We need one robot this year for our home-help research: wheels below, roughly human above, with two arms, two hands and a head that looks around. It should hear an order, drive to the kitchen, and take a can or bottle up to 75 mm across off a 0.9 m worktop or a 1.3 m shelf, 250 mm in from the edge, with the hand level so nothing spills. Each hand carries 0.5 kg, and an arm must be able to hold that straight out in front.

It works in ordinary flats. That means doors 800 mm wide and 2 m high, turning on the spot in a 1 m hallway, 1:12 ramps and bevelled door strips up to 12 mm. It drives at 0.7 m/s. One red button has to kill every motion, stop the robot within 0.2 m, and start nothing when it's released. The arms may sink then, but the upper body must not drop. A touch of 20 N on the front or back of the base should stop it too. I'd like about an hour of work per charge from our 24 V chargers, and under 90 kg in all.

We already own the depth camera (249 x 66 x 43 mm, 1/4-20 tripod thread), the laser scanner (155 x 150 x 210 mm, must see 180 degrees ahead near the floor) and two laptops (376 x 256 x 33 and 330 x 228 x 25 mm). Everything else should come in around 30,000 euros. We have the usual prototype shop with mills, lathes, saws and printers, and regular suppliers for castings, sheet work, mouldings, gears, welding, coatings, circuit boards and catalogue parts.

---

**What a level hand costs**

The worktop and the shelf settle the layout. If I hold a can 80 mm above its surface, the grip must work at 0.98 m and at 1.38 m with the forearm horizontal. I start with 222 mm from shoulder to elbow, 222 mm from elbow to wrist and 148 mm from wrist to grip. The shoulder stands 102 mm ahead of the wheel axle, and the foremost fixed point, a small scanner at the waist, 317 mm ahead. To reach 250 mm past that, the upper arm must point at least 95 mm forward, so a fixed shoulder covers only about 200 mm of height, since the elbow doesn't bend backward. I need 400.

A 411 mm upper arm would cover it from a fixed shoulder, but it moves an estimated 1.15 kg of forearm, hand and load 189 mm further out, which is 2.1 N m more at the shoulder. I lift the whole torso by 300 mm instead. The shoulder then runs from 1,115 to 1,415 mm. With the forearm level the wrist lies 12 mm lower than the elbow, so the reach past the scanner is 340 mm at the worktop and 377 mm at the shelf.

**Keeping two wheels on the floor**

Omnidirectional wheels need more drives and dislike door strips. Two driven wheels in the middle of the base turn on the spot, with two casters at each end. On a rigid frame the drive wheels would hang 9 mm in the air at the foot of a 1:12 ramp: the front casters, 212 mm ahead, are then 18 mm up, and the middle rises by half. So both drives stand on one 10 mm aluminium plate that swings on pins 130 mm ahead of the axle, 13 mm each way at the wheels.

Two springs press it down with 63 N each at 194 mm from the pins. That puts 2 x 63 x 194 / 130 = 188 N on the wheels, and the drives' own weight brings it to about 280 N. My mass budget is 72 kg. A piece-by-piece estimate comes to 78, so I size with 78. The casters then keep 480 N, which at 196 mm (212 less their 16 mm trail) holds the body level with 94 N m.

Each 190 mm wheel has a 6 N m gearmotor with a power-off brake. Together they push 2 x 6 / 0.095 = 126 N, and the ramp asks 63 N. The brakes give 0.25 N m x 24 at each wheel, again 126 N in all. From 0.7 m/s that stops 78 kg in 0.15 m on a level floor. With the lift up I put the centre of mass just over half a metre high, so braking asks about 66 N m of the 94.

**A lift that must not fall**

A belt or rack would hang on its brake alone. A Tr16 x 4 screw has a slope of 4 / (14π) = 0.09, a little under the friction of bronze on steel, and its worm gearmotor adds drag. That margin is narrow, and without friction the torso would ask 20 x 9.81 x 0.004 / 2π = 0.125 N m at the screw. So a power-off brake of 0.25 N m, like the wheels', sits under the gearhead, since the deck rail leaves only 8 mm behind the motor. At 450 rpm it lifts 30 mm/s. An estimated 20 kg of torso asks about 0.3 N m of the motor's 0.9.

Two 16 mm rods, 104 mm apart, guide a carriage milled from one block, so that its bores come parallel from one set-up. The carriage carries a 50 mm square mast, which an acetal top block also guides. The screw pushes an aluminium tube up against a cross head, and tie rods take the force back down to the carriage.

**The shoulder that one servo can't hold**

Strain-wave joints would be stiffer and stronger, but sixteen of them don't fit 30,000 euros. Boxed bus servos do: each has motor, gears, encoder and driver in one case. I rate them at 40% of stall, so the large one gives 4 N m.

A level arm asks an estimated 1.14 kg x 9.81 x 0.305 m plus 0.5 kg x 9.81 x 0.592 m, together 6.3 N m. A second servo would make 8 N m, but it widens the joint by 46 mm and needs another power core down the arm. A flat planetary stage on the servo's face adds only 10.6 mm. Its 52-tooth sun and 80-tooth ring give 1 + 80/52 = 2.54:1, and at 90% efficiency that is 9.1 N m rated and 22.8 at stall. The price is a small batch of cut gears: steel sun and planets, and a black-anodised 7075 ring.

The shoulder bracket takes this torque in twist through a 32 x 3 mm web. Shear is 3T/(bt²): 66 MPa at 6.3 N m but 238 at stall, where S355 yields at about 205. I keep S355 and set the servo's own current limit to 70%, which gives 166 MPa. The hub's screw holes leave 26.2 mm of the web, 203 MPa if all the torque reaches them, so that joint has to be worked out or the limit lowered before release.

The roll joint has two servos back to back. With the arm hanging or pointing ahead, its bracket lies on a rubber pad, so the pair holds nothing. Under the twist servo a crossed roller bearing takes the arm's weight and tipping, so that servo gives torque only. The neck does the same with two ball bearings.

**Hands and shells**

Two flat, hard fingers that stand open at an angle tend to push a round bottle out forward. So each finger is a bow with rubber bands strung across it, which give way round the bottle and supply the grip.

The arm links are hollow nylon with 3 mm walls, printed in powder. At one robot no mould pays for itself, and powder needs no supports inside a closed bone. Each has at least one drain hole. Most thick plates are laser-cut 6061, skins and shelves are 5052 sheet, and blocks with seats for bearings or rods are milled. Simple bars are sawn and drilled.

**Touch, stop and supply**

Five flat panels at each end follow the round nose. Each floats on four springs with 2.9 N preload and 0.58 N/mm, so a central push starts it at 12 N and reaches 16 N at 2 mm, where a switch opens. The stop button drops a 100 A contactor and the brakes of the wheels and the lift, and only a separate reset button restarts.

The battery is sealed lead, 24 V 22 Ah. It weighs 12.8 kg, which the mass limit allows, and it is cheap and sits low.

**Leads**

A chain of 21 links carries the supply and network leads up to the torso. One 8 mm trunk runs down each arm with a fused core for each of the six servos beyond the roll joint. The leads of the head's sensors have loops behind the shoulders that pay out as it turns.

**Order of building**

The floor plate comes first, then the swing with its jack screws backed off, so the springs go in loose. Running the screws home sets the preload. Skirt, deck, column, shoulder frame, chain, arms and head follow. Each pitch gear is packed and closed on the bench. Hatches over the fuses and the motor driver open from above. The battery slides out backward, but three bumpers must come off first.

**Against the brief**

Four changes have still to be worked out and aren't in the model: covers for the lift, contact edges for the rear laptop and the waist scanner, a second contactor, and a bigger battery. The first three hold up its release, and so does the shoulder bracket's joint with its hub.

- Hear an order, find the kitchen: microphones and scanners are in the model, the software has still to be written and tested.
- Head looks around: met, 80 degrees to each side, 60 up and down.
- Worktop and shelf, 250 mm in, hand level: met, 340 and 377 mm.
- 0.5 kg held straight ahead: met by estimate, 6.3 of 9.1 N m at the pitch joint. The elbow is closer: 0.65 kg at 0.22 m and 0.5 kg at 0.37 m ask about 3.2 of its 4 N m. How long both hold that before they overheat has to be tested.
- 75 mm objects: to be tested; the open fingers leave 92 mm at the grip, but the hold depends on how far the bands give.
- Doors: met, under 730 mm over the closed hands and their leads, and about 1.9 m high with the lift at its top.
- 1 m hallway: met, the rear laptop's corner sweeps 0.85 m.
- 1:12 ramp: drive force and brakes suffice; tyre grip to be tested.
- 12 mm strips: the swing has 13 mm. A 1:2 bevel asks about 120 N when the front casters climb it and 140 N or more under the drive wheels, which is over the motors' rated 126 N but under their peak of 252; to be tested, grip included. A square edge of that height stops the 50 mm casters.
- 0.7 m/s: met, except down a ramp, where the stop allows 0.4; is that enough for you? 180 rpm would give 1.8 m/s and a 1 m stop, so the driver must be capped at 0.7.
- Stop within 0.2 m: on a level floor 0.15 m by calculation, plus the brakes' reaction, for which 0.07 s is left, and with a tyre grip of 126 / 280 = 0.45, so to be tested. Going down a 1:12 ramp only 63 N are left to slow it, and from 0.7 m/s it would take 0.30 m. So the base computer has a tilt sensor and holds the descent to 0.4 m/s: 0.4² x 78 / (2 x 63) = 0.10 m, which leaves as much again for the brakes' reaction, in which the slope still speeds it up; to be tested too. It also slows to 0.4 ahead of each ramp marked on its map. Missed at an unmarked crest: half the slope already pulls there before the robot has slowed, and 0.7² x 78 / (2 x 94) = 0.20 m leaves nothing for the reaction. This stays open: every ramp must be marked, or stronger brakes worked out.
- Stop button cuts all motion, release starts nothing: met by the circuit unless the contactor welds: then the button stops nothing, so a second one in series has to be worked out.
- Upper body stays up: met by calculation. The lift's brake holds 0.25 N m at the screw, twice the 0.125 that the torso asks without friction. The head has no brake and may nod onto its rubber stops; you excused only the arms, so is that allowed?
- 20 N touch: met at a panel's middle, 16 N; corners to be tested. Missed where the rear laptop or the waist scanner touches first.
- One hour: missed at full load. The pack holds 528 Wh nominal, lead gives about 60% of it in an hour, 317 Wh, and computers and sensors may take up to 290 W, which leaves 27 W for the drives. The pack must grow, by what a measured run shows. Its bay has 14 mm of height left, so more than about a tenth means lithium, which costs money, must suit your 24 V chargers and needs ballast up to the present 12.8 kg to keep the rear casters down in braking. The charge socket is an XLR for 5 A and sealed lead: do your chargers fit?
- Under 90 kg: met by estimate, 72 to 78 kg before the changes. They can't use all of the other 12 kg: at 90 kg the stop on a level floor takes 0.7² x 90 / (2 x 126) = 0.175 m, which leaves the brakes under 0.04 s to react.
- Your camera, laser and laptops: all carried. The laser sees its 180 degrees through a slot about 0.29 m above the floor, whose ends lie 9 mm behind its axis.
- 30,000 euros: not costed; a priced parts list must come before any order. Bus servos, the lead battery and tool-free processes serve it.

Weak spots still open: with a loaded arm straight out sideways, roll asks an estimated 10.4 N m against 8 rated, and in its own worst pose twist asks 6 against 4. The controller must keep a loaded arm from resting there; if you need it to, both joints must grow. Past 70 degrees of roll the head must first face ahead and down. Two others must go. Above its drive cover the lift has no guard, only its low speed and a current limit: covers must keep fingers out over its whole stroke, and how they fold or telescope past the cable chain, the tie rods and the chest shield has to be worked out. The rear laptop and the waist scanner overhang the bumpers, so they touch a wall first: each needs a contact edge in the bumpers' circuit that opens below 20 N, at a small cost in reach and turning room. What carries them has to be worked out, so that one covers the laptop's corners and the other leaves the scanner's view free.

design.py (build123d, millimetres) builds the pieces and their assembly, and ends with product, the parts list, where each made piece names the folder of its shop programs. Part 1 of 6:

FILE: design.py
"""Service robot: a wheeled base, a lifting torso, two five-axis arms with grippers and a sensor head.

The robot faces -y and its left is +x. Tapped holes are drawn at the thread's major diameter.
"""

import functools
import math
from bisect import bisect
from collections import defaultdict
from contextlib import contextmanager
from itertools import accumulate

from build123d import *


UP, DOWN, LEFT, RIGHT, BACK, FRONT = (0, 0, 1), (0, 0, -1), (1, 0, 0), (-1, 0, 0), (0, 1, 0), (0, -1, 0)
SIDES = (-1, 1)
PITCH = {2: 0.4, 2.5: 0.45, 3: 0.5, 4: 0.7, 5: 0.8, 6: 1, 8: 1.25}  # ISO metric coarse
CLEAR = {2: 2.4, 2.5: 2.9, 3: 3.4, 4: 4.5, 5: 5.5, 6: 6.6, 8: 9}  # ISO 273 medium
WASHERS = {6: (12, 6.4, 1.6)}  # ISO 7089: outside, bore, thickness
INSERT_D, INSERT_L, INSERT_HOLE = 4, 5, 7  # M3 heat-set insert
SLEEVE_EDGE, PLUG_EDGE = 0.4, 1


def pm(size, about=0):
    """The two places that lie size to each side of about."""
    return about - size, about + size


def grid(xs, ys, zs):
    """Every point whose coordinates come from the three lists; a single number stands for a list of one."""
    xs, ys, zs = (v if isinstance(v, (tuple, list)) else (v,) for v in (xs, ys, zs))
    return [(x, y, z) for x in xs for y in ys for z in zs]


def polar(radius, degrees):
    return radius * math.cos(math.radians(degrees)), radius * math.sin(math.radians(degrees))


# ---- Pose ----
ELBOW_POSE = {"right": 28, "left": 16}
FINGER_POSE = {"right": 7, "left": 0}
PAN_POSE, TILT_POSE, LIFT_POSE = -20, 20, 75

# ---- Base: skirt and plates ----
BASE_HALF_L, BASE_HALF_W = 280, 230  # over the bumpers' carriers, and over the side panels
FACET_W, FACET_TURN, FACETS = 100, 22, 5
SKIN, FRAME_T, FRAME_RIM = 2, 10, 32
FLOOR_Z, FRAME_Z, TOP_Z, TOP_T = 62, 215, 246, 4
FLOOR_TOP = FLOOR_Z + FRAME_T
BUMPER_Z, BUMPER_SCREWS = (32, 244), grid(pm(37), (86, 220), 0)
SIDE_Z, SIDE_LIP, SIDE_LIP_TURN, SIDE_SCREW_Y = (55, TOP_Z + TOP_T), 27, 30, 132
SKIRT_SCREW_Z = (FLOOR_Z + FRAME_T / 2, FRAME_Z + FRAME_T / 2)
TRIM_L, TRIM_H, TRIM_WALL = 88, 8, 1.5
TOP_POSTS = [(x, y) for x in pm(165) for y in pm(193)]
TOP_CABLE_HOLE, REAR_CABLE_HOLE, GROMMET_D, GROMMET_LIP = (0, -35), (-186, 140), (68, 20), 1.5
BREAKER, BREAKER_AT, BREAKER_HOLE, BREAKER_SCREWS = (19, 64, 47), (157, 138), 16.2, grid(0, pm(26.2), 0)
RESET_AT, RESET_D = (183, 140), 16  # IEC 60947 16 mm push button
CHARGE_AT, CHARGE_HOLE, CHARGE_SCREWS = (178, 96), 24, [(-9.5, 12, 0), (9.5, -12, 0)]  # D-size panel cut-out
HATCH_AT, HATCH, HATCH_SCREWS = (106, -28), (104, 90), grid(pm(59), 0, 0)
UPRIGHT_X, UPRIGHT_Y, UPRIGHT_W, UPRIGHT_T, UPRIGHT_SCREW = 223, (-102, 70), 36, 10, 9
UPRIGHT_HOLE_D, UPRIGHT_HOLE_Z = 9, (352, 378)
STIFFENER_Y, STIFFENER_L, STIFFENER_LEG, STIFFENER_SCREW_X = 22, 420, 40, 150
HOOD_FRONT, HOOD_FACET, HOOD_Z, HOOD_T, HOOD_BAND_T, HOOD_BACK, HOOD_SCREW_Z = 257, 90, (298, 345), 4, 3, -88, (309, 330)
HOOD_LEG_W, HOOD_LUG = 27, (16, 40, 10)
SONAR_INSET, SONAR_D, SONAR_H, SONAR_SEAT, SONAR_SCREWS = 10, 18, 24, 16, grid(pm(25), -261, 0)

# ---- Base: bumpers ----
# Each panel stands on a carrier, which floats on four shoulder screws and springs. The panel covers these screws, and its face leads the skirt and top plate by 10 mm.
# 12 N slides it; pushed near an edge it tips. Either way it opens the switch under the floor plate or that under the skirt frame, which need 2 mm, before it meets its stop.
BUMPER_TRAVEL, BUMPER_PIN, BUMPER_PIN_X, BUMPER_STOP_W = 4, (5, 12, 4, 7), 27, 36  # the pin's shoulder and thread, each across and long
BUMPER_PINS, BUMPER_SEAT = grid(pm(BUMPER_PIN_X), SKIRT_SCREW_Z, 0), BUMPER_PIN[1] - SKIN
BUMPER_SPRING = dict(wire=0.5, outer=7, active_coils=4, free_length=15, fitted_length=BUMPER_SEAT)
CARRIER_X, CARRIER_Z, CARRIER_WINDOW = 45, (54, 229), (pm(29), (98, 202))
STANDOFF_D, STANDOFF_L = 4.2, 10  # M3 clinch standoff
BUMPER_SWITCH, BUMPER_SWITCH_BACK, BUMPER_SWITCH_SCREWS = (20, 6.4, 10), 6, grid(pm(4.75), 0, -13)
BUMPER_SWITCH_X, BUMPER_SWITCH_Z, BUMPER_LEAD_BEND = -9.5, (FLOOR_Z, FRAME_Z), 7  # the tip of each leaf lies on the panel's middle line
BUMPER_LEAD_HOLES = [(-195, -128), (-143, 104)]

# ---- Base: drive ----
WHEEL_D, WHEEL_W, WHEEL_X, AXLE_D, AXLE_HEAD, AXLE_THREAD = 190, 44, 168, 17, (22, 22), 12
AXLE_Z = WHEEL_D / 2
HOUSING_X, HOUSING_L, HOUSING_W, HOUSING_H, HOUSING_CHAMBER = 104, 56, 76, 46, (30, 24)
HOUSING_BOLT_X, HOUSING_BOLT_Y, HOUSING_FACE_SCREWS, RETAINER_T = (12, 44), 19, (20, 17), 3
# Both drives stand on one plate, which swings about a cross axis ahead of them. Two springs give the wheels 280 N on a level floor, and 220 to 350 N over their travel
# of 13 mm each way; the foot or crest of a 1:12 ramp asks 9 mm, and a 12.7 mm sill as much as it is high. The other 480 N stay on the four casters and hold the body
# level with 94 N m: with the lift at its top, 180 N of braking lifts a caster, and the brakes give 126 N.
SWING_Y, SWING_Z, DRIVE_PLATE_X, DRIVE_PLATE_Y, DRIVE_PLATE_T = -130, 49, 162, (-120, 50), 10
KNUCKLE, KNUCKLE_SCREW_Y, SWING_PIN = (30, 60, 20), 20, (10, 20, 8, 13)
HANGER, HANGER_SCREW_Y, SWING_BUSH, SWING_PLAY = (16, 50, 25), 18, (12, 18, 1), 0.2  # the bush's outside, flange and the flange's thickness
HANGER_X = DRIVE_PLATE_X + SWING_PLAY + SWING_BUSH[2] + HANGER[0] / 2
DRIVE_PLATE_TOP = SWING_Z - KNUCKLE[2] / 2
HOUSING_FOOT = AXLE_Z - DRIVE_PLATE_TOP
SWING_RANGE = round(math.degrees(math.asin(2 * (FLOOR_Z - SWING_Z) / math.hypot(*KNUCKLE[1:])) - math.atan2(KNUCKLE[2], KNUCKLE[1])), 2)  # until a knuckle's edge meets the floor plate
DRIVE_WINDOW, BRIDGE_X, BRIDGE_FOOT, BRIDGE_BAR, BRIDGE_BOLT_Y, BRIDGE_SCREW_Y, TRAY_Z = 55, 55, 85, 18, (63, 78), (-60, 47), 140
DRIVE_SPRING_AT, SPRING_SEAT, SPRING_BAR = (124, 64), (27, 10), (280, 20, 12)
DRIVE_SPRING = dict(wire=2.2, outer=32, active_coils=8, free_length=112, fitted_length=56)
# Each spring stands on a plunger at the tip of a jack screw, which is run home from below. With the screws backed off and the swing hanging, the springs have 115 mm and lie free.
PLUNGER_T, PLUNGER_H, JACK_SCREW_L, M6_FLATS, M6_HEAD_H, M6_THIN_NUT_H = 3, 11, 60, 10, 4, 3
PLUNGER_Z = TRAY_Z - DRIVE_SPRING["fitted_length"] - PLUNGER_T
KEY_W, KEY_L, KEY_SEAT = 5, 25, 3  # DIN 6885 A 5 x 5 x 25
KEY_AT = WHEEL_X + WHEEL_W / 2 - HOUSING_X
MOTOR_SHAFT_D, MOTOR_SHAFT_L, MOTOR_KEY, MOTOR_KEY_TOP, CHIP_HOLE = 12, 19, (4, 14), 7.8, (5.5, 19)  # DIN 6885 B 4 x 4 x 14, in a keyway that ends in a hole
MOTOR_OFFSET, MOTOR_FLANGE_T, MOTOR_COLLAR, MOTOR_SCREWS = (25, -14), 5, (18, 5), grid(pm(30), (17, -45), 0)
CASTER_X, CASTER_Y, CASTER_D, CASTER_TRAIL, CASTER_BOLT, CASTER_PLATE_T = 56, 212, 50, 16, 19, 2.5
CASTERS = dict(zip(("front right", "rear right", "front left", "rear left"), grid(pm(CASTER_X), pm(CASTER_Y), 0)))
BEARINGS = {"6003": (17, 35, 10, 22.8), "6001": (12, 28, 8, 17.1), "6804": (20, 32, 7, 23.8)}  # bore, outside, width, inner ring
SEAT_GRIP, JOURNAL_GRIP, BOND_GAP = 0.02, 0.012, 0.04  # the middle of N7 for a bearing's outer ring, and of m5 for its inner; the play that retaining compound fills

# ---- Base: supply and electronics ----
BATTERY, BATTERY_Y, STRAP_W, STRAP_SCREW = (260, 150, 115), 162, 44, (147, 12)
BATTERY_STOP, BATTERY_STOP_Y, BATTERY_STOP_SCREWS = (80, 25, 3), BATTERY_Y + BATTERY[1] / 2 + 0.3, grid(pm(16), 15, 0)
DOCK, DOCK_AT, DOCK_SCREWS = (56, 32, 26), (90, 70, TRAY_Z + SPRING_BAR[2]), grid(pm(22), -8, 0)
DOCK_PINS, DOCK_PIN_L = {"minus": (-16, 8), "plus": (0, 8), "charge": (16, 3.6)}, 15  # each pin's x and diameter
LASER, LASER_Y, LASER_CORNER, LASER_BRACKET_L, LASER_BRACKET_T = (155, 150, 210), -155, 30, 90, 4
LASER_Z = HOOD_Z[1] - HOOD_T - LASER[2]
LASER_FOOT_SCREWS, LASER_SIDE_SCREW, LASER_TOP_SCREWS = grid(pm(52), pm(22), 0), (30, 14), grid(pm(50), 25, 0)
TRAY_X, TRAY_Y, TRAY_T, TRAY_CABLE_SLOT = 150, (-74, 53), 4, (16, 36)
POWER_BOARD, POWER_BOARD_AT, POWER_BOARD_SCREWS = (124, 100), (84, -6), grid(pm(57), pm(45), 0)
POWER_SOCKETS = {"ground": (-44, 38), "battery": (-22, 38), "feed": (-4, 38), "drive": (28, 38), "logic": (-50, -4), "laser": (-36, -4), "motors": (6, -10), "right servos": (27, -10), "left servos": (48, -10),
                 "stop": (-42, -43), "reset": (-29, -43), "contactor": (-15, -43), "enable": (2, -43), "right enable": (15, -43), "left enable": (28, -43), "sense": (42, -43)}
POWER_FUSE_AT, FUSE_PEG_D = (2.5, 12), 2.4  # a fuse's x from its socket, and its y; the hole for the peg of an ATO holder
POWER_FUSE_PEGS = grid([POWER_SOCKETS[name][0] + POWER_FUSE_AT[0] for name in ("motors", "right servos", "left servos")], POWER_FUSE_AT[1], 0)
DRIVER, DRIVER_AT, DRIVER_SCREWS = (104, 76, 26), (-84, -6), grid(pm(57), pm(28), 0)
CONVERTER, CONVERTER_AT, CONVERTER_SCREWS = (40, 100, 80), (122, -156), grid(pm(27), pm(34), 0)
LOGIC, LOGIC_AT, LOGIC_SCREWS = (32, 70, 74), (-177, 139), grid(pm(23), -16, 0)
CONTACTOR, CONTACTOR_AT, CONTACTOR_SCREWS = (44, 44, 60), (182, 138), grid(0, pm(29), 0)
COMPUTER, COMPUTER_AT, COMPUTER_SCREWS = (130, 110, 42), (-45, 155), grid(pm(50), pm(37.5), 0)
BOARD_T, BOARD_HOLE, BOARD_LIFT, EAR_T = 1.6, 3.2, 5, 3

# ---- Deck and laptop shelves ----
DECK_Z, DECK_T, DECK_HALF_W, DECK_Y, DECK_FLANGE, DECK_SCREW_Y = 432, 4, 180, (-247, 104), 23, 90
BAR_W, BAR_H, RAIL_X, RAIL_Y = 30, 20, 115, (-225, 115)
RAIL_Z = DECK_Z - BAR_H
CROSS_BAR_Z = RAIL_Z - BAR_H
DECK_WINDOW = [(66, -196), (97, -176), (97, -8)]  # its left half, which the foot plate covers
SWITCH, SWITCH_AT, SWITCH_SCREWS = (190, 62, 42), (-68, 42), grid(pm(101), 0, 0)
SHELF_TILT, SHELF_L, SHELF_HALF_W, SHELF_FLANGE, SHELF_LIP = 20, 215, 134, 32, 16
SHELF_SCREW_Y, SHELF_SCREW_Z = (-197, -142), -20
PAD, PAD_X = (20, 190, 1), 116
TAB_Y, TAB_SCREW_Y, TAB_RISE = (-110, -50), (-98, -62), 14
LOW_SHELF_AT, HIGH_SHELF_AT = (0, 365, 319), (0, 215, 1104)
SHELF_ARM_T, SHELF_ARM_SCREW_Y = 4, (50, 104)
LAPTOPS = {"large": (376, 256, 33), "small": (330, 228, 25)}

# ---- Column; y is measured from the mast's axis ----
MAST_Y, MAST, MAST_WALL, STROKE = -95, 50, 3, 300
FOOT_Z, FOOT_T, FOOT_HALF_W, FOOT_Y, FOOT_BOLT_Y = DECK_Z + DECK_T, 12, 130, (-104, 95), (-45, 70)
FOOT_TOP = FOOT_Z + FOOT_T
FOOT_CABLE_SLOT, STOP_CABLE_HOLE = (32, (44, 80)), (-84, -74)
ROD_D, ROD_X, ROD_Y, ROD_SEAT = 16, 52, -27, 8
ROD_FOOT, ROD_FOOT_SCREW = (36, 36, 55), 12
BUFFER_D, BUFFER_H, BUSH_D, BUSH_L = 28, 8, 26, 36  # LME16UU ball bushing
POST_X, POST_Y, POST_W, POST_T, POST_SCREW = 64, 27, 30, 16, 8
BLOCK_Z, BLOCK_T, BLOCK_Y, MAST_PLAY, TUBE_NOTCH_R, SIGHT_HOLE_D = 896, 20, (-51, 42), 0.5, 25, 3.2
POST_CAP_H = 16
CARRIAGE_Z, CARRIAGE_X, CARRIAGE_Y, CARRIAGE_NOTCH, CARRIAGE_BOLT_Z = 587, 69, (-45, 10), (36, 10.5), (16, 46)
BUSH_SHOULDER, TIE_SCREW_SUNK = (18, 3), 35
TIE_D, TIE_X, TIE_Y = 10, 32, -39
CROSS_HEAD_Z, CROSS_HEAD_T, SHIELD_SCREWS = 1050, 20, grid(pm(44), -57, 0)
PLUG, PLUG_H, PLUG_TOP_SCREW, PLUG_FACE_SCREW = 43.8, 60, 14, (10, 31)
SENSOR_Z, SENSOR_GAP, SENSOR_L, FLAG_T, FLAG_SCREW_X = (519, 868), 1, 46, 1, (42, 52)
GUSSET_T, GUSSET_TOP, GUSSET_FLANGE, GUSSET_SCREW_Z = 3, 665, 54, (545, 645)
COLLAR_Y, COLLAR_FACET, COLLAR_CORNER_Y, COLLAR_BACK, COLLAR_Z, COLLAR_TOP, COLLAR_SCREW_Y = -129, 96, -72, -8, (474, 540), 575, (-56, -20)
COLLAR_T, BUTTON_Z, BUTTON_HOLE = 3, 508, 22.3  # IEC 60947 22 mm panel hole
BAND_Y, BAND_T, BAND_Z, BAND_SCREW_Z = -112, 3, (808, 884), (822, 852)
SCANNER, SCANNER_X, SCANNER_Y, SCANNER_Z = (44, 50, 52), 54, -136, 868
SCANNER_WEB_X, SCANNER_FOOT_X, SCANNER_SCREW = 36, 18, 9
BAND_CLIP_Z, BAND_CLIP_X, BAND_CLIP_Y, BAND_CLIP_H = 832, -18, -55, 8
CHAIN_PLATE_Z, CHAIN_PLATE_H, CHAIN_PLATE_T = 706, 50, 4

# ---- Lift drive ----
SCREW_Y, SCREW_D, SCREW_LEAD, SCREW_TOP = -70, 16, 4, 890
LIFT_SHAFT_D, LIFT_MOTOR_SCREWS, COUPLING = 8, grid(pm(16), pm(16), 0), (25, 30)
THRUST_Z, THRUST, THRUST_BOLT_X, THRUST_SHOULDER, THRUST_CAP_T = 495, (76, 40, 20), 28, (24, 4), 2
THRUST_TOP = THRUST_Z + THRUST[2]
COVER, COVER_WALL, COVER_SCREW_X = (104, 48, 82), 2.4, 59
TUBE_Z, TUBE_D, TUBE_WALL, NUT_D, NUT_L, TUBE_PLUG_L, TUBE_SCREW_IN = 625, 40, 2, 35.8, 32, 28, 16
CUFF_D, CUFF_L, GUIDE_D, GUIDE_L, GUIDE_PIN_D = 47, 66, 35.5, 14, 10

# ---- Cable chain: the heading of each link from the column to the torso, from +y toward +z ----
CHAIN_PITCH, CHAIN_W, CHAIN_H, CHAIN_WALL, CHAIN_PIN_D, CHAIN_END_L, CHAIN_END_SCREW_X = 45, 90, 38, 3.5, 15, 47, 32
CHAIN_HEADINGS = (-18, -18, -18, -18, -17, -15, 11, 51, 90, 128, 156, 160, 160, 158, 156, 129, 116, 117, 111, 108, 90)
# The foot's pivot and the next ten have back stops, on which the lower run stands out from the column; the rest bend both ways. The stops lie inside the cheeks
CHAIN_TURN, CHAIN_ONE_WAY, CHAIN_STOP_PLAY, CHAIN_WINDOW = 45, 11, 0.5, (26, 13)

# ---- Servos: width, nose and tail from the axis, thickness, horn, its screw circle and the angles of the holes used, the case's screw holes ----
SERVOS = {
    "large": dict(w=40, nose=14, tail=51, t=46, horn=28, circle=22, used=(45, 135, 225, 315), thread=2.5, hole_x=15, hole_y=(-26, -42)),
    "medium": dict(w=40, nose=13, tail=48, t=41, horn=28, circle=22, used=(45, 135, 225, 315), thread=2.5, hole_x=15, hole_y=(-26, -42)),
    "small": dict(w=36, nose=11, tail=39, t=36, horn=22, circle=16, used=(270, 0, 90, 180), thread=2, hole_x=13, hole_y=(-20, -32)),
}
LARGE, MEDIUM, SMALL = SERVOS.values()
HORN_H, PILOT_D, PILOT_H, SIDE_HOLE_Z, SERVO_PLAY, SOCKET_IN = 4, 8, 2, 9, 0.2, 16
BRACKET_T, BRACKET_W, SHOULDER_BRACKET_W, ROLL_BRACKET_W, BRACKET_REACH, BRACKET_SCREW = 3, 28, 32, 34, 28, (8, 16)
BRACKET_BACK = BRACKET_REACH + BRACKET_T
PRONG_SEAT, PLUG_WAY = 2.5, (16, 9)  # a bus plug is 12.4 x 4

# ---- Pitch gear: a flat planetary stage on the pitch servo's horn side, measured from the servo's middle ----
# The sun turns with the horn, the ring is fast to the servo and the upper arm, and the carrier to the shoulder bracket; it runs in lithium grease
GEAR_MODULE, GEAR_ANGLE, GEAR_W, GEAR_SHIFT, GEAR_BACKLASH = 0.6, 20, 6, 0.3, 0.03  # the planets and the ring are shifted outward, and the sun inward
SUN_TEETH, PLANET_TEETH, PLANET_ANGLES = 52, 14, (0, 90, 180, 270)
RING_TEETH, PLANET_R = SUN_TEETH + 2 * PLANET_TEETH, GEAR_MODULE * (SUN_TEETH + PLANET_TEETH) / 2
GEAR_RATIO, GEAR_EFFICIENCY = 1 + RING_TEETH / SUN_TEETH, 0.9
RING_D, RING_BORE, RING_FLOOR_T, RING_FLOOR_BORE, RING_RELIEF_D, RING_TAIL_W, RING_TAIL_Y, RING_BLEND = 54, 47.2, 2.5, 29, 50, 38, -77, 11
RING_H, RING_BACKLASH, RING_CASE_HOLE = HORN_H + GEAR_W, 0.07, 2.6
RING_CASE_SCREWS, RING_PAD_SCREWS = grid(pm(LARGE["hole_x"]), LARGE["hole_y"], 0), grid(pm(12), (-71, -58), 0)
GEAR_PIN, GEAR_PIN_PLAY, GEAR_PIN_SEAT, GEAR_END_PLAY = (4, 10), 0.03, 3.98, 0.2
SUN_BUSH_L, SUN_SCREW_SEAT = 3, (5.2, 3)  # the seat's counterbore, and the metal under it
PLANET_W = RING_H - RING_FLOOR_T - GEAR_END_PLAY
GEAR_CARRIER_D, GEAR_CARRIER_T, GEAR_CARRIER_RIM, GEAR_CARRIER_CIRCLE, GEAR_CARRIER_PILOT_H, GEAR_CARRIER_GAP = 51, 4, 2.5, 30, 2.5, 0.6
GEAR_CARRIER_FACE = LARGE["t"] / 2 + RING_H + GEAR_CARRIER_GAP + GEAR_CARRIER_T
GEAR_LEG_END, SHOULDER_BEND, IDLER_STUB = -16, 6, 6

# ---- Shoulder frame and neck; y is measured from the mast's axis ----
ROLL_X, ROLL_Y, ROLL_Z = 110, 14, 1222
LOWER_T, UPPER_T, SHOULDER_HALF_W, SHOULDER_HALF_D = 8, 6, 93, 48
LOWER_Z, UPPER_Z = ROLL_Z - LARGE["w"] / 2 - LOWER_T, ROLL_Z + LARGE["w"] / 2
SPACER_L, SPACER_T, SPACER_SCREW_X = 112, 12, 45
APRON_X, APRON_Z, APRON_T = (-140, 112), (1146, 1188), 3
REST_W, REST_END, REST_PAD = 44, ROLL_X + BRACKET_BACK - 0.5, (8, 40, 3)
RIM_R, RIM_T, RIM_SPREAD, RIM_SCREW_ANGLES = (46, 58), 6, 48, (-40, -20, 0, 20, 40)
BUS_ADAPTER, BUS_ADAPTER_AT, BUS_ADAPTER_SCREWS = (52, 40), (-62, 1167), [(-22, -16, 0), (22, 16, 0)]
SPEAKER, SPEAKER_AT, SPEAKER_SCREWS = (56, 38, 30), (72, 1167), grid(pm(20), 0, 0)
HUB_BOARD, HUB_BOARD_AT, HUB_BOARD_SCREWS = (76, 64), (90, 73), grid(pm(33), pm(27), 0)
HUB_SOCKETS = {"supply": (0, 24), "data": (-19, 24), "roll": (-24, -15), "arm": (4, -15), "neck": (27, -14)}
HUB_FUSE_PITCH, HUB_FUSE_Y = 7.8, 7
BACK_TRAY_Z, BACK_TRAY_T, BACK_TRAY_Y, BACK_TRAY_TOP = 1107, 4, 196, 1186
AUDIO, AUDIO_AT, AUDIO_SCREWS = (76, 84, 42), (-88, 84), grid(0, pm(28), 0)
CAMERA_ADAPTER, CAMERA_ADAPTER_AT, CAMERA_ADAPTER_SCREWS = (70, 44, 24), (0, 142), grid(pm(41), 0, 0)
HUB_BOX, HUB_BOX_AT, HUB_BOX_WALL, HUB_BOX_SCREW_Z = (44, 46, 128), (-158, 68, 1034), 2.4, (92, 116)
NECK_POSTS, NECK_POST_H, NECK_PLATE = grid(pm(27), pm(29), 0), 12, (68, 74, 16)
NECK_Z, NECK_BORE, NECK_CAP_T = UPPER_Z + UPPER_T + NECK_POST_H, 28, 2
PAN_HUB_H, PAN_SLOT, PAN_TONGUE, PAN_HEAD_D, PAN_TOP = 9, (9, 3), (8.95, 3.5, 11.5), 36, 1320  # the slot's width and floor; the tongue's width, tip and root
CIRCLIP, CIRCLIP_GROOVE = (23.6, 19, 1.2), 1.3  # DIN 471 for a 20 mm shaft
PAN_HORN_Z = LOWER_Z + LOWER_T + MEDIUM["t"] + HORN_H
TILT_Y, TILT_Z, SEAT_W, SEAT_SCREWS = -34, 1350, 30, grid(pm(9), pm(8), 0)
TILT_STOP_AT, TILT_STOP, TILT_RANGE, CHEEK_TAIL = (37, -4), (16, 4.2, 5), 60, (7, -41)  # a rubber ring behind the tilt axis, which each cheek meets at both ends
CLAMP_X, CLAMP_Z, CLAMP, CLAMP_SCREW_Z, CLAMP_TURN = -44, 1284, (22, 26, 48), (1291, 1305), Rot(0, 0, -50)

# ---- Arms. A link's X runs along it from its joint, Y backward and Z to the side ----
ARM_Y, TWIST_X, PITCH_Z, UPPER_ARM_L, FOREARM_L, WRIST_OFF = -102, 303, 1190, 222, 222, 12
PITCH_LEAN, ELBOW_LEAN, FOREARM_LEAN, LINK_WALL, DRAIN_D, TRUNK_D = 14, 28, 28, 3, 12, 8
ARCH_L = TWIST_X - ROLL_X
# The arm hangs in a crossed roller bearing under the twist servo, which gives torque only; measured down from the servo's middle
TWIST_BEARING, TWIST_PLATE_T, TWIST_PLATE_Y, TWIST_BORE, TWIST_LIP_T = (30, 41, 5, 35), 6, (-77, 24), 37, 1.5
TWIST_CAP_W, TWIST_CAP_SCREWS, TWIST_PAD_SCREWS = 46, grid(pm(18.5), pm(18.5), 0), grid(pm(17), (-71, -58), 0)
TWIST_SHOULDER_D, TWIST_SPACER_T = 33, 3
TWIST_RACE = LARGE["t"] / 2 + TWIST_PLATE_T
TWIST_DROP = TWIST_RACE + TWIST_BEARING[2] + TWIST_SPACER_T
TWIST_UP = PITCH_Z + BRACKET_BACK + TWIST_DROP - ROLL_Z
ARCH_OFF = MAST_Y + ROLL_Y - ARM_Y
# Sections of the links: place along it, from and to across, from and to high, fullness
ARCH_ROWS = [(BRACKET_BACK, -30, 30, -28, 33, 5), (44, -31, 31, -20, 49, 4.5), (62, -32, 32, -2, 63, 4), (82, -33, 33, 16, 72, 3.4), (102, -33, 33, 19, 76, 3),
             (126, -31, 31, 11, 75, 3.4), (146, -27, 27, 9, 66, 5), (166, -25, 25, 10, 62, 6), (192, -24, 24, 10, 62, 6)]
UPPER_ARM_ROWS = [(2, -24, 25, -26, 26, 6), (22, -17, 30, -26, 26, 6), (40, -14, 36, -28, 28, 5), (58, -11, 40, -30, 30, 4), (86, -4, 46, -27, 27, 2.8), (120, 7, 57, -27, 27, 2.6),
                  (148, 11, 63, -27, 27, 2.8), (168, 1, 58, -30, 30, 4.5), (188, -10, 47, -28, 28, 5.5), (204, -18, 37, -26, 26, 6), (228, -30, 24, -26, 26, 6)]
FOREARM_ROWS = [(8, 2, 40, -25, 25, 4), (26, -6, 50, -27, 27, 4), (40, -5, 57, -28, 28, 3.6), (60, 6, 60, -27, 27, 3), (86, 10, 59, -26, 26, 2.7), (116, 8, 56, -25, 25, 2.7),
                (142, -1, 51, -26, 26, 3.4), (160, -8, 46, -26, 26, 4.2), (174, -10, 41, -25, 25, 4.6)]
ARCH_COVER, ARCH_COVER_AT, ARCH_COVER_SLOPE, ARCH_COVER_WALL, ARCH_COVER_SCREWS = (60, 44, 12), (60, 0, -3), 42, 2.4, grid(0, pm(13), 0)
ARCH_DRAIN, TRUNK_CLIPS, TRUNK_CLIP_W, FOREARM_SLOT_AT, FOREARM_SLOT_LEAN = (50, -40, 8), [(86, -9.5, 14), (128, 0.5, 14)], 6, (102, 36, 0), 37
FOREARM_SLOT_PAD = (45, 68), (0, 19)  # inside the forearm, behind the slot's lip on which the trunk slides
OVAL_AT, OVAL, FACET, RECESS_DEPTH = (76, 22), (36, 18), [(130, 44), (166, 46), (166, 24)], 0.8
GROOVE, GROOVE_DEPTH = [(132, 0, 0.6), (160, -4, 20), (178, -4), (178, 4), (160, 4, 20)], 1.5
CHEEK_T, CHEEK_SCREWS, CHEEK_HOLE_D = 4, [(164, 20), (150, 30)], 14
CHEEK = [(208, -8), (208, 33), (160, 40), (140, 40), (140, 28), (180, -2)]
PALM_T, PALM_WALL, PALM_L, FINGER_SIDE = 8, 3, 32, 20
FINGER_AT = BRACKET_BACK + PALM_T + SMALL["tail"]
MOUNT_REACH, MOUNT_T, MOUNT_LEG, FINGER_SCREWS = 21, 6, 3, grid(0, 2, pm(11))
FINGER_ROOT, FINGER_ROOT_T, FINGER_W, FINGER_RIB, FINGER_GAP = MOUNT_REACH + MOUNT_T, 8, 44, 4, 0.5
BOW_AT, BOW_R, BOW_SKIN, BOW_DEPTH = (70, -36), 64, 3, 11
FINGER_BARS, FINGER_BAR_D, BAND_W, BAND_WALL, BAND_STEP = ((43, -13), (121, -14.5)), 5, 7, 1.2, 12

# ---- Head, measured from the tilt axis ----
HEAD_PLATE_Z, HEAD_T, HEAD_HALF_W, HEAD_Y = 134, BRACKET_T, 101, (4, 120)
HEAD_CHEEK_X = LARGE["t"] / 2 + HORN_H
HEAD_FLANGE, HEAD_SCREW_X, HEAD_SCREW_Y = 26, 45, (18, 82)
DEPTH_CAMERA, DEPTH_CAMERA_AT, DEPTH_CAMERA_SCREW_Y = (249, 66, 43), (-7, 20), 36
TEMPLE_X, TEMPLE_Z, TEMPLE_Y, TEMPLE_L, TEMPLE_SCREW_Y = 84, 106, 32, 36, (40, 58)
MIC_AT, MIC_RISE, MIC_FOOT_Z, MIC_POST_T, MIC_POST_Y, MIC_POST_SCREW_Y = (18, 76, 235), 34, 202, 3, 96, 112
# Sections of the mask: height, half width, rim and face in front of the tilt axis, fullness
MASK_ROWS = [(-30, 37, 24, 58, 4.5), (-14, 43, 24, 63, 4), (10, 53, 24, 65, 3.4), (40, 66, 22, 62, 2.7), (66, 74, 20, 57, 2.3), (82, 66, 18, 54, 2.6), (98, 55, 14, 50, 3.4), (116, 46, 8, 42, 4), (132, 39, 4, 33, 4.5)]
MASK_WALL, MASK_LUGS, MASK_LUG_T = 2.5, [(-4, 44), (4, 78)], 4
CREASE, CREASE_W, CREASE_DEPTH = [(46, 92), (51, 80), (47, 56), (36, 36), (35, 6), (27, -24)], 1.2, 0.8
NOSE_ROWS = [(24, 9, 69), (29, 13, 74), (42, 14, 74), (62, 16, 68), (84, 19, 59)]  # height, half width, tip
EYE_X, EYE_Z, EYE_Y, EYE_T, EYE = 32, 70, -50, 3, [(-6, -13), (6, -13), (7, 8), (0, 14), (-7, 8)]
MOUTH_Z, MOUTH_W, MOUTH_BACK, MOUTH_SEAT, MOUTH_SCREWS = 7, 58, -55, 5, [(x, -5) for x in pm(22)]
MOUTH_SLIT, MOUTH_SPOT, MOUTH_SPOT_X = 2.4, (14, 6), 18
BROW_Z, BROW_Y, BROW, BROW_SCREW_X = 97, -47, (42, 10, 20), 15

# Sections of the chest shield: height, then ridge, crease and edge as (half width, y from the mast's axis)
SHIELD_ROWS = [(876, -102, (34, -99), (48, -88)), (995, -110, (10, -109), (74, -94)), (1112, -118, (30, -114), (88, -70)), (1132, -116, (33, -110), (72, -76)),
               (1139, -114, (30, -108), (58, -82)), (1215, -98, (4, -97), (33, -82))]
SHIELD_RIB = [(1000, -111, (2, -110.5), 2), (1112, -123, (28, -117), 4.5), (1129, -121, (31, -114), 5)]  # the raised V on its front: height, ridge, edge, and the edge's depth
SHIELD_T, SHIELD_SLOT, SHIELD_LUG_T, SHIELD_SEAM = 3.5, (96, 1131, 1137), 10, 1


# ---- Features that many pieces share; they work on the part that is being built ----

def span(x, y, z, mode=Mode.ADD):
    """A box between two limits on each axis."""
    with Locations((sum(x) / 2, sum(y) / 2, sum(z) / 2)):
        Box(abs(x[1] - x[0]), abs(y[1] - y[0]), abs(z[1] - z[0]), mode=mode)


def rods(d, length, way, points, mode=Mode.ADD):
    """Cylinders that start at the points and run along way."""
    with Locations(*[Plane(p, z_dir=way).location for p in points]):
        Cylinder(d / 2, length, align=(Align.CENTER, Align.CENTER, Align.MIN), mode=mode)


def holes(d, depth, way, points):
    rods(d, depth, way, points, Mode.SUBTRACT)


def tapped(d, depth, way, points):
    """Blind threads, with the tap drill's hole three pitches deeper."""
    holes(d, depth, way, points)
    holes(round(d - PITCH[d], 1), depth + 3 * PITCH[d], way, points)


def lead_in(d, size, way, points):
    """A 45 degree chamfer at the mouth of a bore."""
    with Locations(*[Plane(p, z_dir=way).location for p in points]):
        Cone(d / 2 + size, d / 2, size, align=(Align.CENTER, Align.CENTER, Align.MIN), mode=Mode.SUBTRACT)


def moved(points, x=0, y=0, z=0):
    return [(p[0] + x, p[1] + y, (p[2] if len(p) > 2 else 0) + z) for p in points]


def opposite(way):
    return tuple(-v for v in way)


def profile(points, radius=0):
    """A polygon's face; a corner is rounded by its third number, or else by radius."""
    corners = [Vector(p[0], p[1]) for p in points]
    ends, edges = [], []
    for k, (p, here) in enumerate(zip(points, corners)):
        r = p[2] if len(p) > 2 else radius
        a, b = (corners[k - 1] - here).normalized(), (corners[(k + 1) % len(corners)] - here).normalized()
        half = math.radians(a.get_angle(b)) / 2
        ends.append((here + a * r / math.tan(half), here + (a + b).normalized() * (r / math.sin(half) - r), here + b * r / math.tan(half)))
    for k, (start, middle, end) in enumerate(ends):
        if (ends[k - 1][2] - start).length > 1e-6:
            edges.append(Edge.make_line(ends[k - 1][2], start))
        if (end - start).length > 1e-6:
            edges.append(Edge.make_three_point_arc(start, middle, end))
    face = Face(Wire(edges))
    return face if face.normal_at().Z > 0 else -face


def oblong(x, y, radius=0):
    return profile([(x[0], y[0]), (x[1], y[0]), (x[1], y[1]), (x[0], y[1])], radius)


def beside(points, by, closed=False):
    """The corners of the line that runs by to the left of the given one."""
    line = [Vector(*p[:2]) for p in points]
    normals = [Vector(a.Y - b.Y, b.X - a.X).normalized() for a, b in zip(line, line[1:] + line[:1])]
    pairs = [(normals[k - 1], normals[k]) for k in range(len(line))]
    if not closed:
        pairs[0], pairs[-1] = (normals[0], normals[0]), (normals[-2], normals[-2])
    return [tuple(p + (a + b) * (by / (1 + a.dot(b))))[:2] for p, (a, b) in zip(line, pairs)]


def bent(points, t, radius=None):
    """The section of a strip of thickness t that lies to the left of the points, bent to an inside radius of 1.25 t unless one is given."""
    radius = radius or 1.25 * t
    turns = [(b[0] - a[0]) * (c[1] - b[1]) - (b[1] - a[1]) * (c[0] - b[0]) for a, b, c in zip(points, points[1:], points[2:])]
    near = [0, *(radius + t * (turn > 0) for turn in turns), 0]
    far = [0, *(radius + t * (turn < 0) for turn in turns), 0]
    return profile([(*p, r) for p, r in zip(points, near)] + [(*p, r) for p, r in zip(beside(points, t), far)][::-1])


def slab(face, plane, limits, mode=Mode.ADD):
    """Extrudes a face that is drawn in "XY", "YZ" or "XZ" between two limits on the third axis."""
    low, high = sorted(limits)
    at = {"XY": Plane.XY.offset(low), "YZ": Plane.YZ.offset(low), "XZ": Plane.XZ.offset(-high)}[plane]
    extrude(at * face, amount=high - low, dir=at.z_dir, mode=mode)


def turned(points):
    """Revolves a half section of (radius, z) about z."""
    revolve(Plane.XZ * profile(points), Axis.Z)


def ring(outside, bore, length, edge=SLEEVE_EDGE):
    """The half section of a sleeve with broken outer edges."""
    return [(bore / 2, 0), (outside / 2 - edge, 0), (outside / 2, edge), (outside / 2, length - edge), (outside / 2 - edge, length), (bore / 2, length)]


def frame(origin, y, z):
    """The place of a servo or bracket: z is the hinge's axis, y points to the servo's nose or the bracket's web."""
    return Plane(origin, x_dir=Vector(y).cross(Vector(z)), z_dir=z).location


# ---- Sculpted bodies ----

def section(x, y0, y1, z0, z1, n, mid, side):
    """The outline across X at x. n is 2 for an ellipse and 6 for nearly a square; side 1 gives only what lies above mid."""
    y, half, edges = (y0 + y1) / 2, (y1 - y0) / 2, []
    for high in (z1 - mid, z0 - mid):
        turns = [k * math.pi / 400 for k in range(401)]
        rise = [abs(math.sin(t)) ** (2 / n) if 0 < k < 400 else 0 for k, t in enumerate(turns)]
        fine = [Vector(x, y + half * math.copysign(abs(math.cos(t)) ** (2 / n), math.cos(t)), mid + high * r) for t, r in zip(turns, rise)]
        run = [0, *accumulate((b - a).length for a, b in zip(fine, fine[1:]))]
        spots = [(bisect(run, s := run[-1] * k / 12) - 1, s) for k in range(1, 12)]
        points = [fine[0], *(fine[i] + (fine[i + 1] - fine[i]) * ((s - run[i]) / (run[i + 1] - run[i])) for i, s in spots), fine[-1]]
        ways = [Vector(0, 0, way * high).normalized() * (run[-1] / 12) for way in (1, -1)]
        edges.append(Edge.make_spline(points, ways, parameters=list(range(13)), scale=False))
    return Wire([edges[0], Edge.make_line((x, y0, mid), (x, y1, mid))] if side else edges)


def even(rows, count=18):
    """Rows at even steps, on curves that pass through the given ones and never overshoot them."""
    steps = [math.hypot(b[0] - a[0], max(abs(v - u) for u, v in zip(a[1:5], b[1:5]))) for a, b in zip(rows, rows[1:])]
    rates = [[(v - u) / h for u, v in zip(a, b)] for a, b, h in zip(rows, rows[1:], steps)]
    slopes = [rates[0], *([2 * p * q / (p + q) if p * q > 0 else 0 for p, q in zip(a, b)] for a, b in zip(rates, rates[1:])), rates[-1]]
    out = []
    for i in range(count):
        s, k = i * sum(steps) / (count - 1), 0
        while k < len(steps) - 1 and s > steps[k]:
            s, k = s - steps[k], k + 1
        t, h = s / steps[k], steps[k]
        out.append([(1 + 2 * t) * (1 - t) ** 2 * a + t * (1 - t) ** 2 * h * p + t * t * (3 - 2 * t) * b + t * t * (t - 1) * h * q for a, b, p, q in zip(rows[k], rows[k + 1], slopes[k], slopes[k + 1])])
    return out


def body(rows, wall=0, between=None, side=0, at=Plane.XY):
    """A smooth solid along X through rows (x, y0, y1, z0, z1, n). With wall it is the room inside, kept between two places on X."""
    def slope(k, i):
        a, b = rows[max(k - 1, 0)], rows[min(k + 1, len(rows) - 1)]
        return (b[i] - a[i]) / (b[0] - a[0])

    rooms = [(r[0], *(r[i] + wall * math.hypot(1, slope(k, i)) * (1 if i % 2 else -1) for i in range(1, 5)), r[5], (r[3] + r[4]) / 2 - side * bool(wall)) for k, r in enumerate(rows)]
    solid = Solid.make_loft([at * section(*r, side) for r in even(rooms)])
    return solid & at * Pos(sum(between) / 2, 0, 0) * Solid.make_box(between[1] - between[0], 400, 400, Plane(((between[0] - between[1]) / 2, -200, -200))) if between else solid


# ---- Base ----

def facet_corners(front, width):
    """The corners of the faceted nose on the robot's left, from the middle outward."""
    corners = [(width / 2, -front)]
    for k in range(1, FACETS // 2 + 1):
        dx, dy = polar(width, k * FACET_TURN)
        corners.append((corners[-1][0] + dx, corners[-1][1] + dy))
    return corners


def across(corners):
    """A line of corners on the left, with its mirror image on the right before it."""
    return [(-p[0], *p[1:]) for p in corners[::-1]] + list(corners)


NOSE = facet_corners(BASE_HALF_L, FACET_W)
SIDE_HALF_L = -NOSE[-1][1] - (BASE_HALF_W - NOSE[-1][0]) / math.tan(math.radians(SIDE_LIP_TURN))
HOOD = across(facet_corners(HOOD_FRONT, HOOD_FACET) + [(UPRIGHT_X - UPRIGHT_T / 2, UPRIGHT_Y[0] - UPRIGHT_W / 2 - 4), (UPRIGHT_X - UPRIGHT_T / 2, HOOD_BACK)])


def skirt_outline(inset):
    half = across(NOSE + [(BASE_HALF_W, -SIDE_HALF_L)])
    return profile(beside(half + [(-x, -y) for x, y in half], inset, closed=True), 4)


def facet_place(a, b, inset):
    """The place of the wall from corner a to corner b: x along it, y up from the floor, z outward from inset behind its face."""
    return Plane(((a[0] + b[0]) / 2, (a[1] + b[1]) / 2, 0), x_dir=(b[0] - a[0], b[1] - a[1], 0), z_dir=(b[1] - a[1], a[0] - b[0], 0)).offset(-inset).location


def bumper_places():
    """Each bumper's place, on the back of its carrier."""
    nose = across(NOSE)
    front = [facet_place(a, b, SKIN) for a, b in zip(nose, nose[1:])]
    return front + [Rot(0, 0, 180) * place for place in front]


def hood_lug_places():
    """Inside the hood band's last facet on each side, at half a lug's height under the hood's top."""
    return [facet_place(a, b, HOOD_BAND_T) * Pos(0, HOOD_Z[1] - HOOD_T - HOOD_LUG[1] / 2, 0) for a, b in (HOOD[1:3], HOOD[-3:-1])]


def frame_rim():
    """A frame plate with the panels' threads in its edge. Behind each bumper it steps back for the springs, its middle is the carrier's stop, and a switch hangs under it."""
    slab(skirt_outline(SKIN), "XY", (0, FRAME_T))
    with Locations(*bumper_places()):
        span(pm(FACET_W), (0, FRAME_T), (-BUMPER_SEAT, FACET_W / 4), Mode.SUBTRACT)
    with Locations(*bumper_places()):
        span(pm(BUMPER_STOP_W / 2), (0, FRAME_T), (-BUMPER_SEAT - 1, -BUMPER_TRAVEL))
        tapped(BUMPER_PIN[2], 9, DOWN, grid(pm(BUMPER_PIN_X), FRAME_T / 2, -BUMPER_SEAT))
        holes(2.5, FRAME_T, BACK, moved(BUMPER_SWITCH_SCREWS, x=BUMPER_SWITCH_X))
    for s in SIDES:
        tapped(4, 10, (-s, 0, 0), grid(s * (BASE_HALF_W - SKIN), pm(SIDE_SCREW_Y), FRAME_T / 2))


def upright_notches(t):
    for x, y, _ in grid(pm(UPRIGHT_X + 5), UPRIGHT_Y, 0):
        slab(oblong(pm(UPRIGHT_T / 2 + 5.6, x), pm(UPRIGHT_W / 2 + 0.6, y), 1), "XY", (0, t), Mode.SUBTRACT)


UPRIGHT_BOLTS = [p for y in UPRIGHT_Y for p in grid(pm(UPRIGHT_X), pm(UPRIGHT_SCREW, y), 0)]
HOUSING_BOLTS = grid([s * (HOUSING_X + x) for s in SIDES for x in HOUSING_BOLT_X], pm(HOUSING_BOLT_Y), 0)
CASTER_BOLTS = grid(pm(CASTER_BOLT), pm(CASTER_BOLT), 0)
STRAP_SCREWS = grid(pm(STRAP_SCREW[0]), pm(STRAP_SCREW[1]), 0)
HOUSING_FACE = grid(pm(HOUSING_FACE_SCREWS[0]), pm(HOUSING_FACE_SCREWS[1]), 0)

KNUCKLE_X = DRIVE_PLATE_X - KNUCKLE[0] / 2
KNUCKLE_BOLTS, HANGER_BOLTS = grid(pm(KNUCKLE_X), pm(KNUCKLE_SCREW_Y, SWING_Y), 0), grid(pm(HANGER_X), pm(HANGER_SCREW_Y, SWING_Y), 0)
BRIDGE_BOLTS, BRIDGE_SCREWS = grid(pm(BRIDGE_X), [s * y for s in SIDES for y in BRIDGE_BOLT_Y], 0), grid(pm(BRIDGE_X), BRIDGE_SCREW_Y, 0)
DRIVE_SPRINGS, SPRING_BAR_SCREWS = (grid(pm(x), DRIVE_SPRING_AT[1], 0) for x in (DRIVE_SPRING_AT[0], BRIDGE_X))


def make_floor_plate():
    """Carries the casters, battery and laser. The drives come up through its window"""
    spring, wheel = DRIVE_SPRING["outer"] / 2 + 5, WHEEL_D / 2 + 6
    with BuildPart() as plate:
        frame_rim()
        for s in SIDES:
            slab(oblong(sorted((s * (WHEEL_X - 3), s * (WHEEL_X + WHEEL_W + 3))), pm(wheel), 5), "XY", (0, FRAME_T), Mode.SUBTRACT)
            slab(oblong(sorted((s * WHEEL_X, s * (WHEEL_X + WHEEL_W + 6.5))), pm(8), 3), "XY", (0, FRAME_T), Mode.SUBTRACT)  # the axle screw's way
            slab(oblong(pm(spring, s * DRIVE_SPRING_AT[0]), (0, DRIVE_SPRING_AT[1] + spring), spring - 1), "XY", (0, FRAME_T), Mode.SUBTRACT)
            holes(4, FRAME_T, UP, moved(CONVERTER_SCREWS, s * CONVERTER_AT[0], CONVERTER_AT[1]))
        slab(oblong(pm(WHEEL_X), pm(DRIVE_WINDOW)), "XY", (0, FRAME_T), Mode.SUBTRACT)
        holes(5, FRAME_T, UP, [p for at in CASTERS.values() for p in moved(CASTER_BOLTS, *at)])
        holes(6, FRAME_T, UP, HANGER_BOLTS)
        holes(CLEAR[6], FRAME_T, UP, BRIDGE_BOLTS)
        holes(5, FRAME_T, UP, moved(STRAP_SCREWS, y=BATTERY_Y) + moved(BATTERY_STOP_SCREWS, y=BATTERY_STOP_Y))
        holes(CLEAR[5], FRAME_T, UP, UPRIGHT_BOLTS)
        holes(4, FRAME_T, UP, moved(LOGIC_SCREWS, *LOGIC_AT) + moved(CONTACTOR_SCREWS, *CONTACTOR_AT))
        holes(CLEAR[4], FRAME_T, UP, moved(LASER_FOOT_SCREWS, y=LASER_Y))
        holes(12, FRAME_T, UP, moved(BUMPER_LEAD_HOLES))
    return plate.part


def make_drive_plate():
    """The swing under the floor's window; both drives come out on it, with their wheels"""
    nose, (x, y), r = SWING_Y - KNUCKLE[1] / 2, DRIVE_SPRING_AT, DRIVE_SPRING["outer"] / 2 + 1.5
    front = [(DRIVE_PLATE_X - 2 * KNUCKLE[0], DRIVE_PLATE_Y[0]), (DRIVE_PLATE_X - KNUCKLE[0] - 6, nose), (DRIVE_PLATE_X, nose, 2)]
    rear = [(DRIVE_PLATE_X, DRIVE_PLATE_Y[1]), (x + r, y + r), (x - r, y + r), (x - 2 * r, DRIVE_PLATE_Y[1])]
    with BuildPart() as plate:
        slab(profile(across(front + rear), 6), "XY", (0, DRIVE_PLATE_T))
        holes(CLEAR[6], DRIVE_PLATE_T, UP, HOUSING_BOLTS + KNUCKLE_BOLTS)
        holes(6, DRIVE_PLATE_T, UP, DRIVE_SPRINGS)
    return plate.part


def make_swing_knuckle():
    """Holds a pin of the swing, which lies along x; its two upper edges end the swing's travel"""
    w, d, h = KNUCKLE
    with BuildPart() as bar:
        span(pm(w / 2), pm(d / 2), pm(h / 2))
        tapped(SWING_PIN[2], SWING_PIN[3] + 2, RIGHT, [(w / 2, 0, 0)])
        holes(6, h, UP, grid(0, pm(KNUCKLE_SCREW_Y), -h / 2))
    return bar.part


def make_swing_hanger():
    """Hangs under the floor plate, with a bush in its 12 H7 bore"""
    w, d, h = HANGER
    top = FLOOR_Z - SWING_Z
    with BuildPart() as bar:
        span(pm(w / 2), pm(d / 2), (top - h, top))
        holes(SWING_BUSH[0], w, LEFT, [(-w / 2, 0, 0)])
        lead_in(SWING_BUSH[0], 0.5, LEFT, [(-w / 2, 0, 0)])
        holes(CLEAR[6], h, DOWN, grid(0, pm(HANGER_SCREW_Y), top))
    return bar.part


def make_floor_bridge():
    """Ties the floor plate together over its window, and carries the tray and the spring bar; drawn in the robot's y and z"""
    top = TRAY_Z - FLOOR_TOP
    with BuildPart() as bridge:
        slab(profile(across([(DRIVE_WINDOW, top - BRIDGE_BAR, 8), (DRIVE_WINDOW, 0), (BRIDGE_FOOT, 0), (BRIDGE_FOOT, top / 2, 8), (DRIVE_SPRING_AT[1] + SPRING_BAR[1] / 2 + 2, top, 4)])), "XY", pm(FRAME_T / 2))
        tapped(6, 14, BACK, grid([s * y for s in SIDES for y in BRIDGE_BOLT_Y], 0, 0))
        tapped(5, 12, FRONT, grid((*BRIDGE_SCREW_Y, DRIVE_SPRING_AT[1]), top, 0))
    return bridge.part


def make_spring_bar():
    """Lies across the bridges, takes the thrust of both drive springs, and carries the battery's dock"""
    length, w, t = SPRING_BAR
    with BuildPart() as bar:
        span(pm(length / 2), pm(w / 2, DRIVE_SPRING_AT[1]), (0, t))
        holes(CLEAR[5], t, UP, DRIVE_SPRINGS + SPRING_BAR_SCREWS)
        holes(4, t, UP, moved(DOCK_SCREWS, *DOCK_AT[:2]))
    return bar.part


def coil(spring):
    with BuildPart() as tube:
        rods(spring["outer"], spring["fitted_length"], UP, [(0, 0, 0)])
        holes(spring["outer"] - 2 * spring["wire"], spring["fitted_length"], UP, [(0, 0, 0)])
    return tube.part


def make_drive_spring():
    """1.13 N/mm, 63 N as fitted"""
    return coil(DRIVE_SPRING)


def make_bumper_spring():
    """0.58 N/mm, 2.9 N as fitted"""
    return coil(BUMPER_SPRING)


def make_skirt_frame():
    """The ring that takes the panels' upper screws and switches, and bears the top plate"""
    with BuildPart() as ring_:
        frame_rim()
        slab(skirt_outline(SKIN + FRAME_RIM), "XY", (0, FRAME_T), Mode.SUBTRACT)
        upright_notches(FRAME_T)
        holes(5, FRAME_T, UP, moved(TOP_POSTS))
    return ring_.part


def laser_outline(play=0):
    w, d = LASER[0] / 2 + play, LASER[1] / 2 + play
    return profile(across([(w - LASER_CORNER, -d), (w, LASER_CORNER - d), (w, d)]), 4)


def make_top_plate():
    with BuildPart() as plate:
        slab(skirt_outline(SKIN + 0.5), "XY", (0, TOP_T))
        upright_notches(TOP_T)
        slab(Pos(0, LASER_Y) * laser_outline(2), "XY", (0, TOP_T), Mode.SUBTRACT)
        holes(GROMMET_D[0], TOP_T, UP, moved([TOP_CABLE_HOLE]))
        holes(GROMMET_D[1], TOP_T, UP, moved([REAR_CABLE_HOLE]))
        for x in pm(HATCH_AT[0]):
            slab(oblong(pm(HATCH[0] / 2, x), pm(HATCH[1] / 2, HATCH_AT[1]), 8), "XY", (0, TOP_T), Mode.SUBTRACT)
            holes(4, TOP_T, UP, moved(HATCH_SCREWS, x, HATCH_AT[1]))
        holes(BREAKER_HOLE, TOP_T, UP, moved([BREAKER_AT]))
        holes(CLEAR[3], TOP_T, UP, moved(BREAKER_SCREWS, *BREAKER_AT))
        holes(RESET_D + 0.2, TOP_T, UP, moved([RESET_AT]))
        holes(CLEAR[4], TOP_T, UP, moved(COMPUTER_SCREWS, *COMPUTER_AT))
        holes(CHARGE_HOLE, TOP_T, UP, moved([CHARGE_AT]))
        holes(3, TOP_T, UP, moved(CHARGE_SCREWS, *CHARGE_AT))
        holes(CLEAR[5], TOP_T, UP, moved(TOP_POSTS))
        holes(4, TOP_T, UP, SONAR_SCREWS + grid(pm(STIFFENER_SCREW_X), STIFFENER_Y + STIFFENER_LEG / 2, 0))
    return plate.part


def make_hatch():
    """Covers a hand's way to the fuses or the motor driver"""
    with BuildPart() as lid:
        slab(oblong(pm(HATCH_SCREWS[1][0] + 7), pm(HATCH[1] / 2 + 3), 6), "XY", (0, SKIN))
        holes(CLEAR[4], SKIN, UP, HATCH_SCREWS)
    return lid.part


def make_bumper_panel():
    with BuildPart() as panel:
        slab(oblong(pm(FACET_W / 2), BUMPER_Z, 2), "XY", (0, SKIN))
        holes(CLEAR[3], SKIN, UP, BUMPER_SCREWS)
    return panel.part


def make_bumper_carrier():
    """Floats on the pins behind a bumper panel, which it carries on four standoffs; both switches' leaves lie on its back"""
    with BuildPart() as carrier:
        slab(oblong(pm(CARRIER_X), CARRIER_Z, 4), "XY", (0, SKIN))
        slab(oblong(*CARRIER_WINDOW, 10), "XY", (0, SKIN), Mode.SUBTRACT)
        holes(CLEAR[BUMPER_PIN[0]], SKIN, UP, BUMPER_PINS)
        holes(STANDOFF_D, SKIN, UP, BUMPER_SCREWS)
    return carrier.part


def make_side_panel():
    """Each lip slopes down to the bumpers' lower edge."""
    dx, dy = polar(SIDE_LIP, 90 + SIDE_LIP_TURN)
    line, end = [(dx, -SIDE_HALF_L - dy), (0, -SIDE_HALF_L), (0, SIDE_HALF_L), (dx, SIDE_HALF_L + dy)], SIDE_LIP / 2
    with BuildPart() as panel:
        slab(bent(line, SKIN), "XY", SIDE_Z)
        for s, lip in zip(SIDES, (line[:2], line[2:])):
            toe = profile([(s * (2 * SKIN - end), SIDE_Z[0]), (s * (end - 2 * SKIN), BUMPER_Z[0], 2), (s * end, BUMPER_Z[0], 2), (s * end, SIDE_Z[0])])
            extrude(facet_place(*lip, SKIN) * toe, amount=SKIN)
        holes(CLEAR[4], SKIN, RIGHT, grid(0, pm(SIDE_SCREW_Y), SKIRT_SCREW_Z))
    return panel.part


def make_base_upright():
    height = RAIL_Z - FLOOR_TOP
    with BuildPart() as bar:
        span(pm(UPRIGHT_T / 2), pm(UPRIGHT_W / 2), (0, height))
        tapped(5, 14, UP, grid(0, pm(UPRIGHT_SCREW), 0))
        holes(CLEAR[6], UPRIGHT_T, LEFT, grid(-UPRIGHT_T / 2, pm(UPRIGHT_SCREW), height - BAR_H / 2))
        holes(CLEAR[4], UPRIGHT_T, LEFT, grid(-UPRIGHT_T / 2, 0, [z - FLOOR_TOP for z in HOOD_SCREW_Z]))
        holes(UPRIGHT_HOLE_D, UPRIGHT_T, LEFT, grid(-UPRIGHT_T / 2, 0, [z - FLOOR_TOP for z in UPRIGHT_HOLE_Z]))
    return bar.part


def make_cross_bar():
    half = UPRIGHT_X - UPRIGHT_T / 2
    with BuildPart() as bar:
        span(pm(half), pm(BAR_W / 2), (0, BAR_H))
        for s in SIDES:
            tapped(6, 14, (-s, 0, 0), grid(s * half, pm(UPRIGHT_SCREW), BAR_H / 2))
        holes(6, BAR_H, UP, grid(pm(RAIL_X), 0, 0))
    return bar.part


def make_deck_rail():
    """Leads the column's load into the cross bars"""
    with BuildPart() as bar:
        span(pm(BAR_W / 2), RAIL_Y, (0, BAR_H))
        holes(CLEAR[6], BAR_H, UP, grid(0, UPRIGHT_Y, 0))
        holes(11, 7, DOWN, grid(0, UPRIGHT_Y, BAR_H))
        holes(8, BAR_H, UP, grid(0, [MAST_Y + y for y in FOOT_BOLT_Y], 0))
        holes(6, BAR_H, UP, grid(0, DECK_SCREW_Y, 0))
        holes(5, BAR_W, LEFT, grid(-BAR_W / 2, SHELF_ARM_SCREW_Y, BAR_H / 2))
    return bar.part


def make_stiffener():
    with BuildPart() as angle:
        span(pm(STIFFENER_L / 2), (0, STIFFENER_LEG), (0, 3))
        span(pm(STIFFENER_L / 2), (0, 3), (0, STIFFENER_LEG))
        holes(CLEAR[4], 3, UP, grid(pm(STIFFENER_SCREW_X), STIFFENER_LEG / 2, 0))
    return angle.part


def make_deck():
    top = DECK_T
    with BuildPart() as deck:
        slab(bent([(DECK_HALF_W, top - DECK_FLANGE), (DECK_HALF_W, top), (-DECK_HALF_W, top), (-DECK_HALF_W, top - DECK_FLANGE)], DECK_T), "XZ", DECK_Y)
        slab(profile(across(DECK_WINDOW), 6), "XY", (0, top), Mode.SUBTRACT)
        holes(CLEAR[8], top, UP, grid(pm(RAIL_X), [MAST_Y + y for y in FOOT_BOLT_Y], 0))
        holes(CLEAR[6], top, UP, grid(pm(RAIL_X), DECK_SCREW_Y, 0))
        holes(4, top, UP, moved(SWITCH_SCREWS, *SWITCH_AT))
    return deck.part
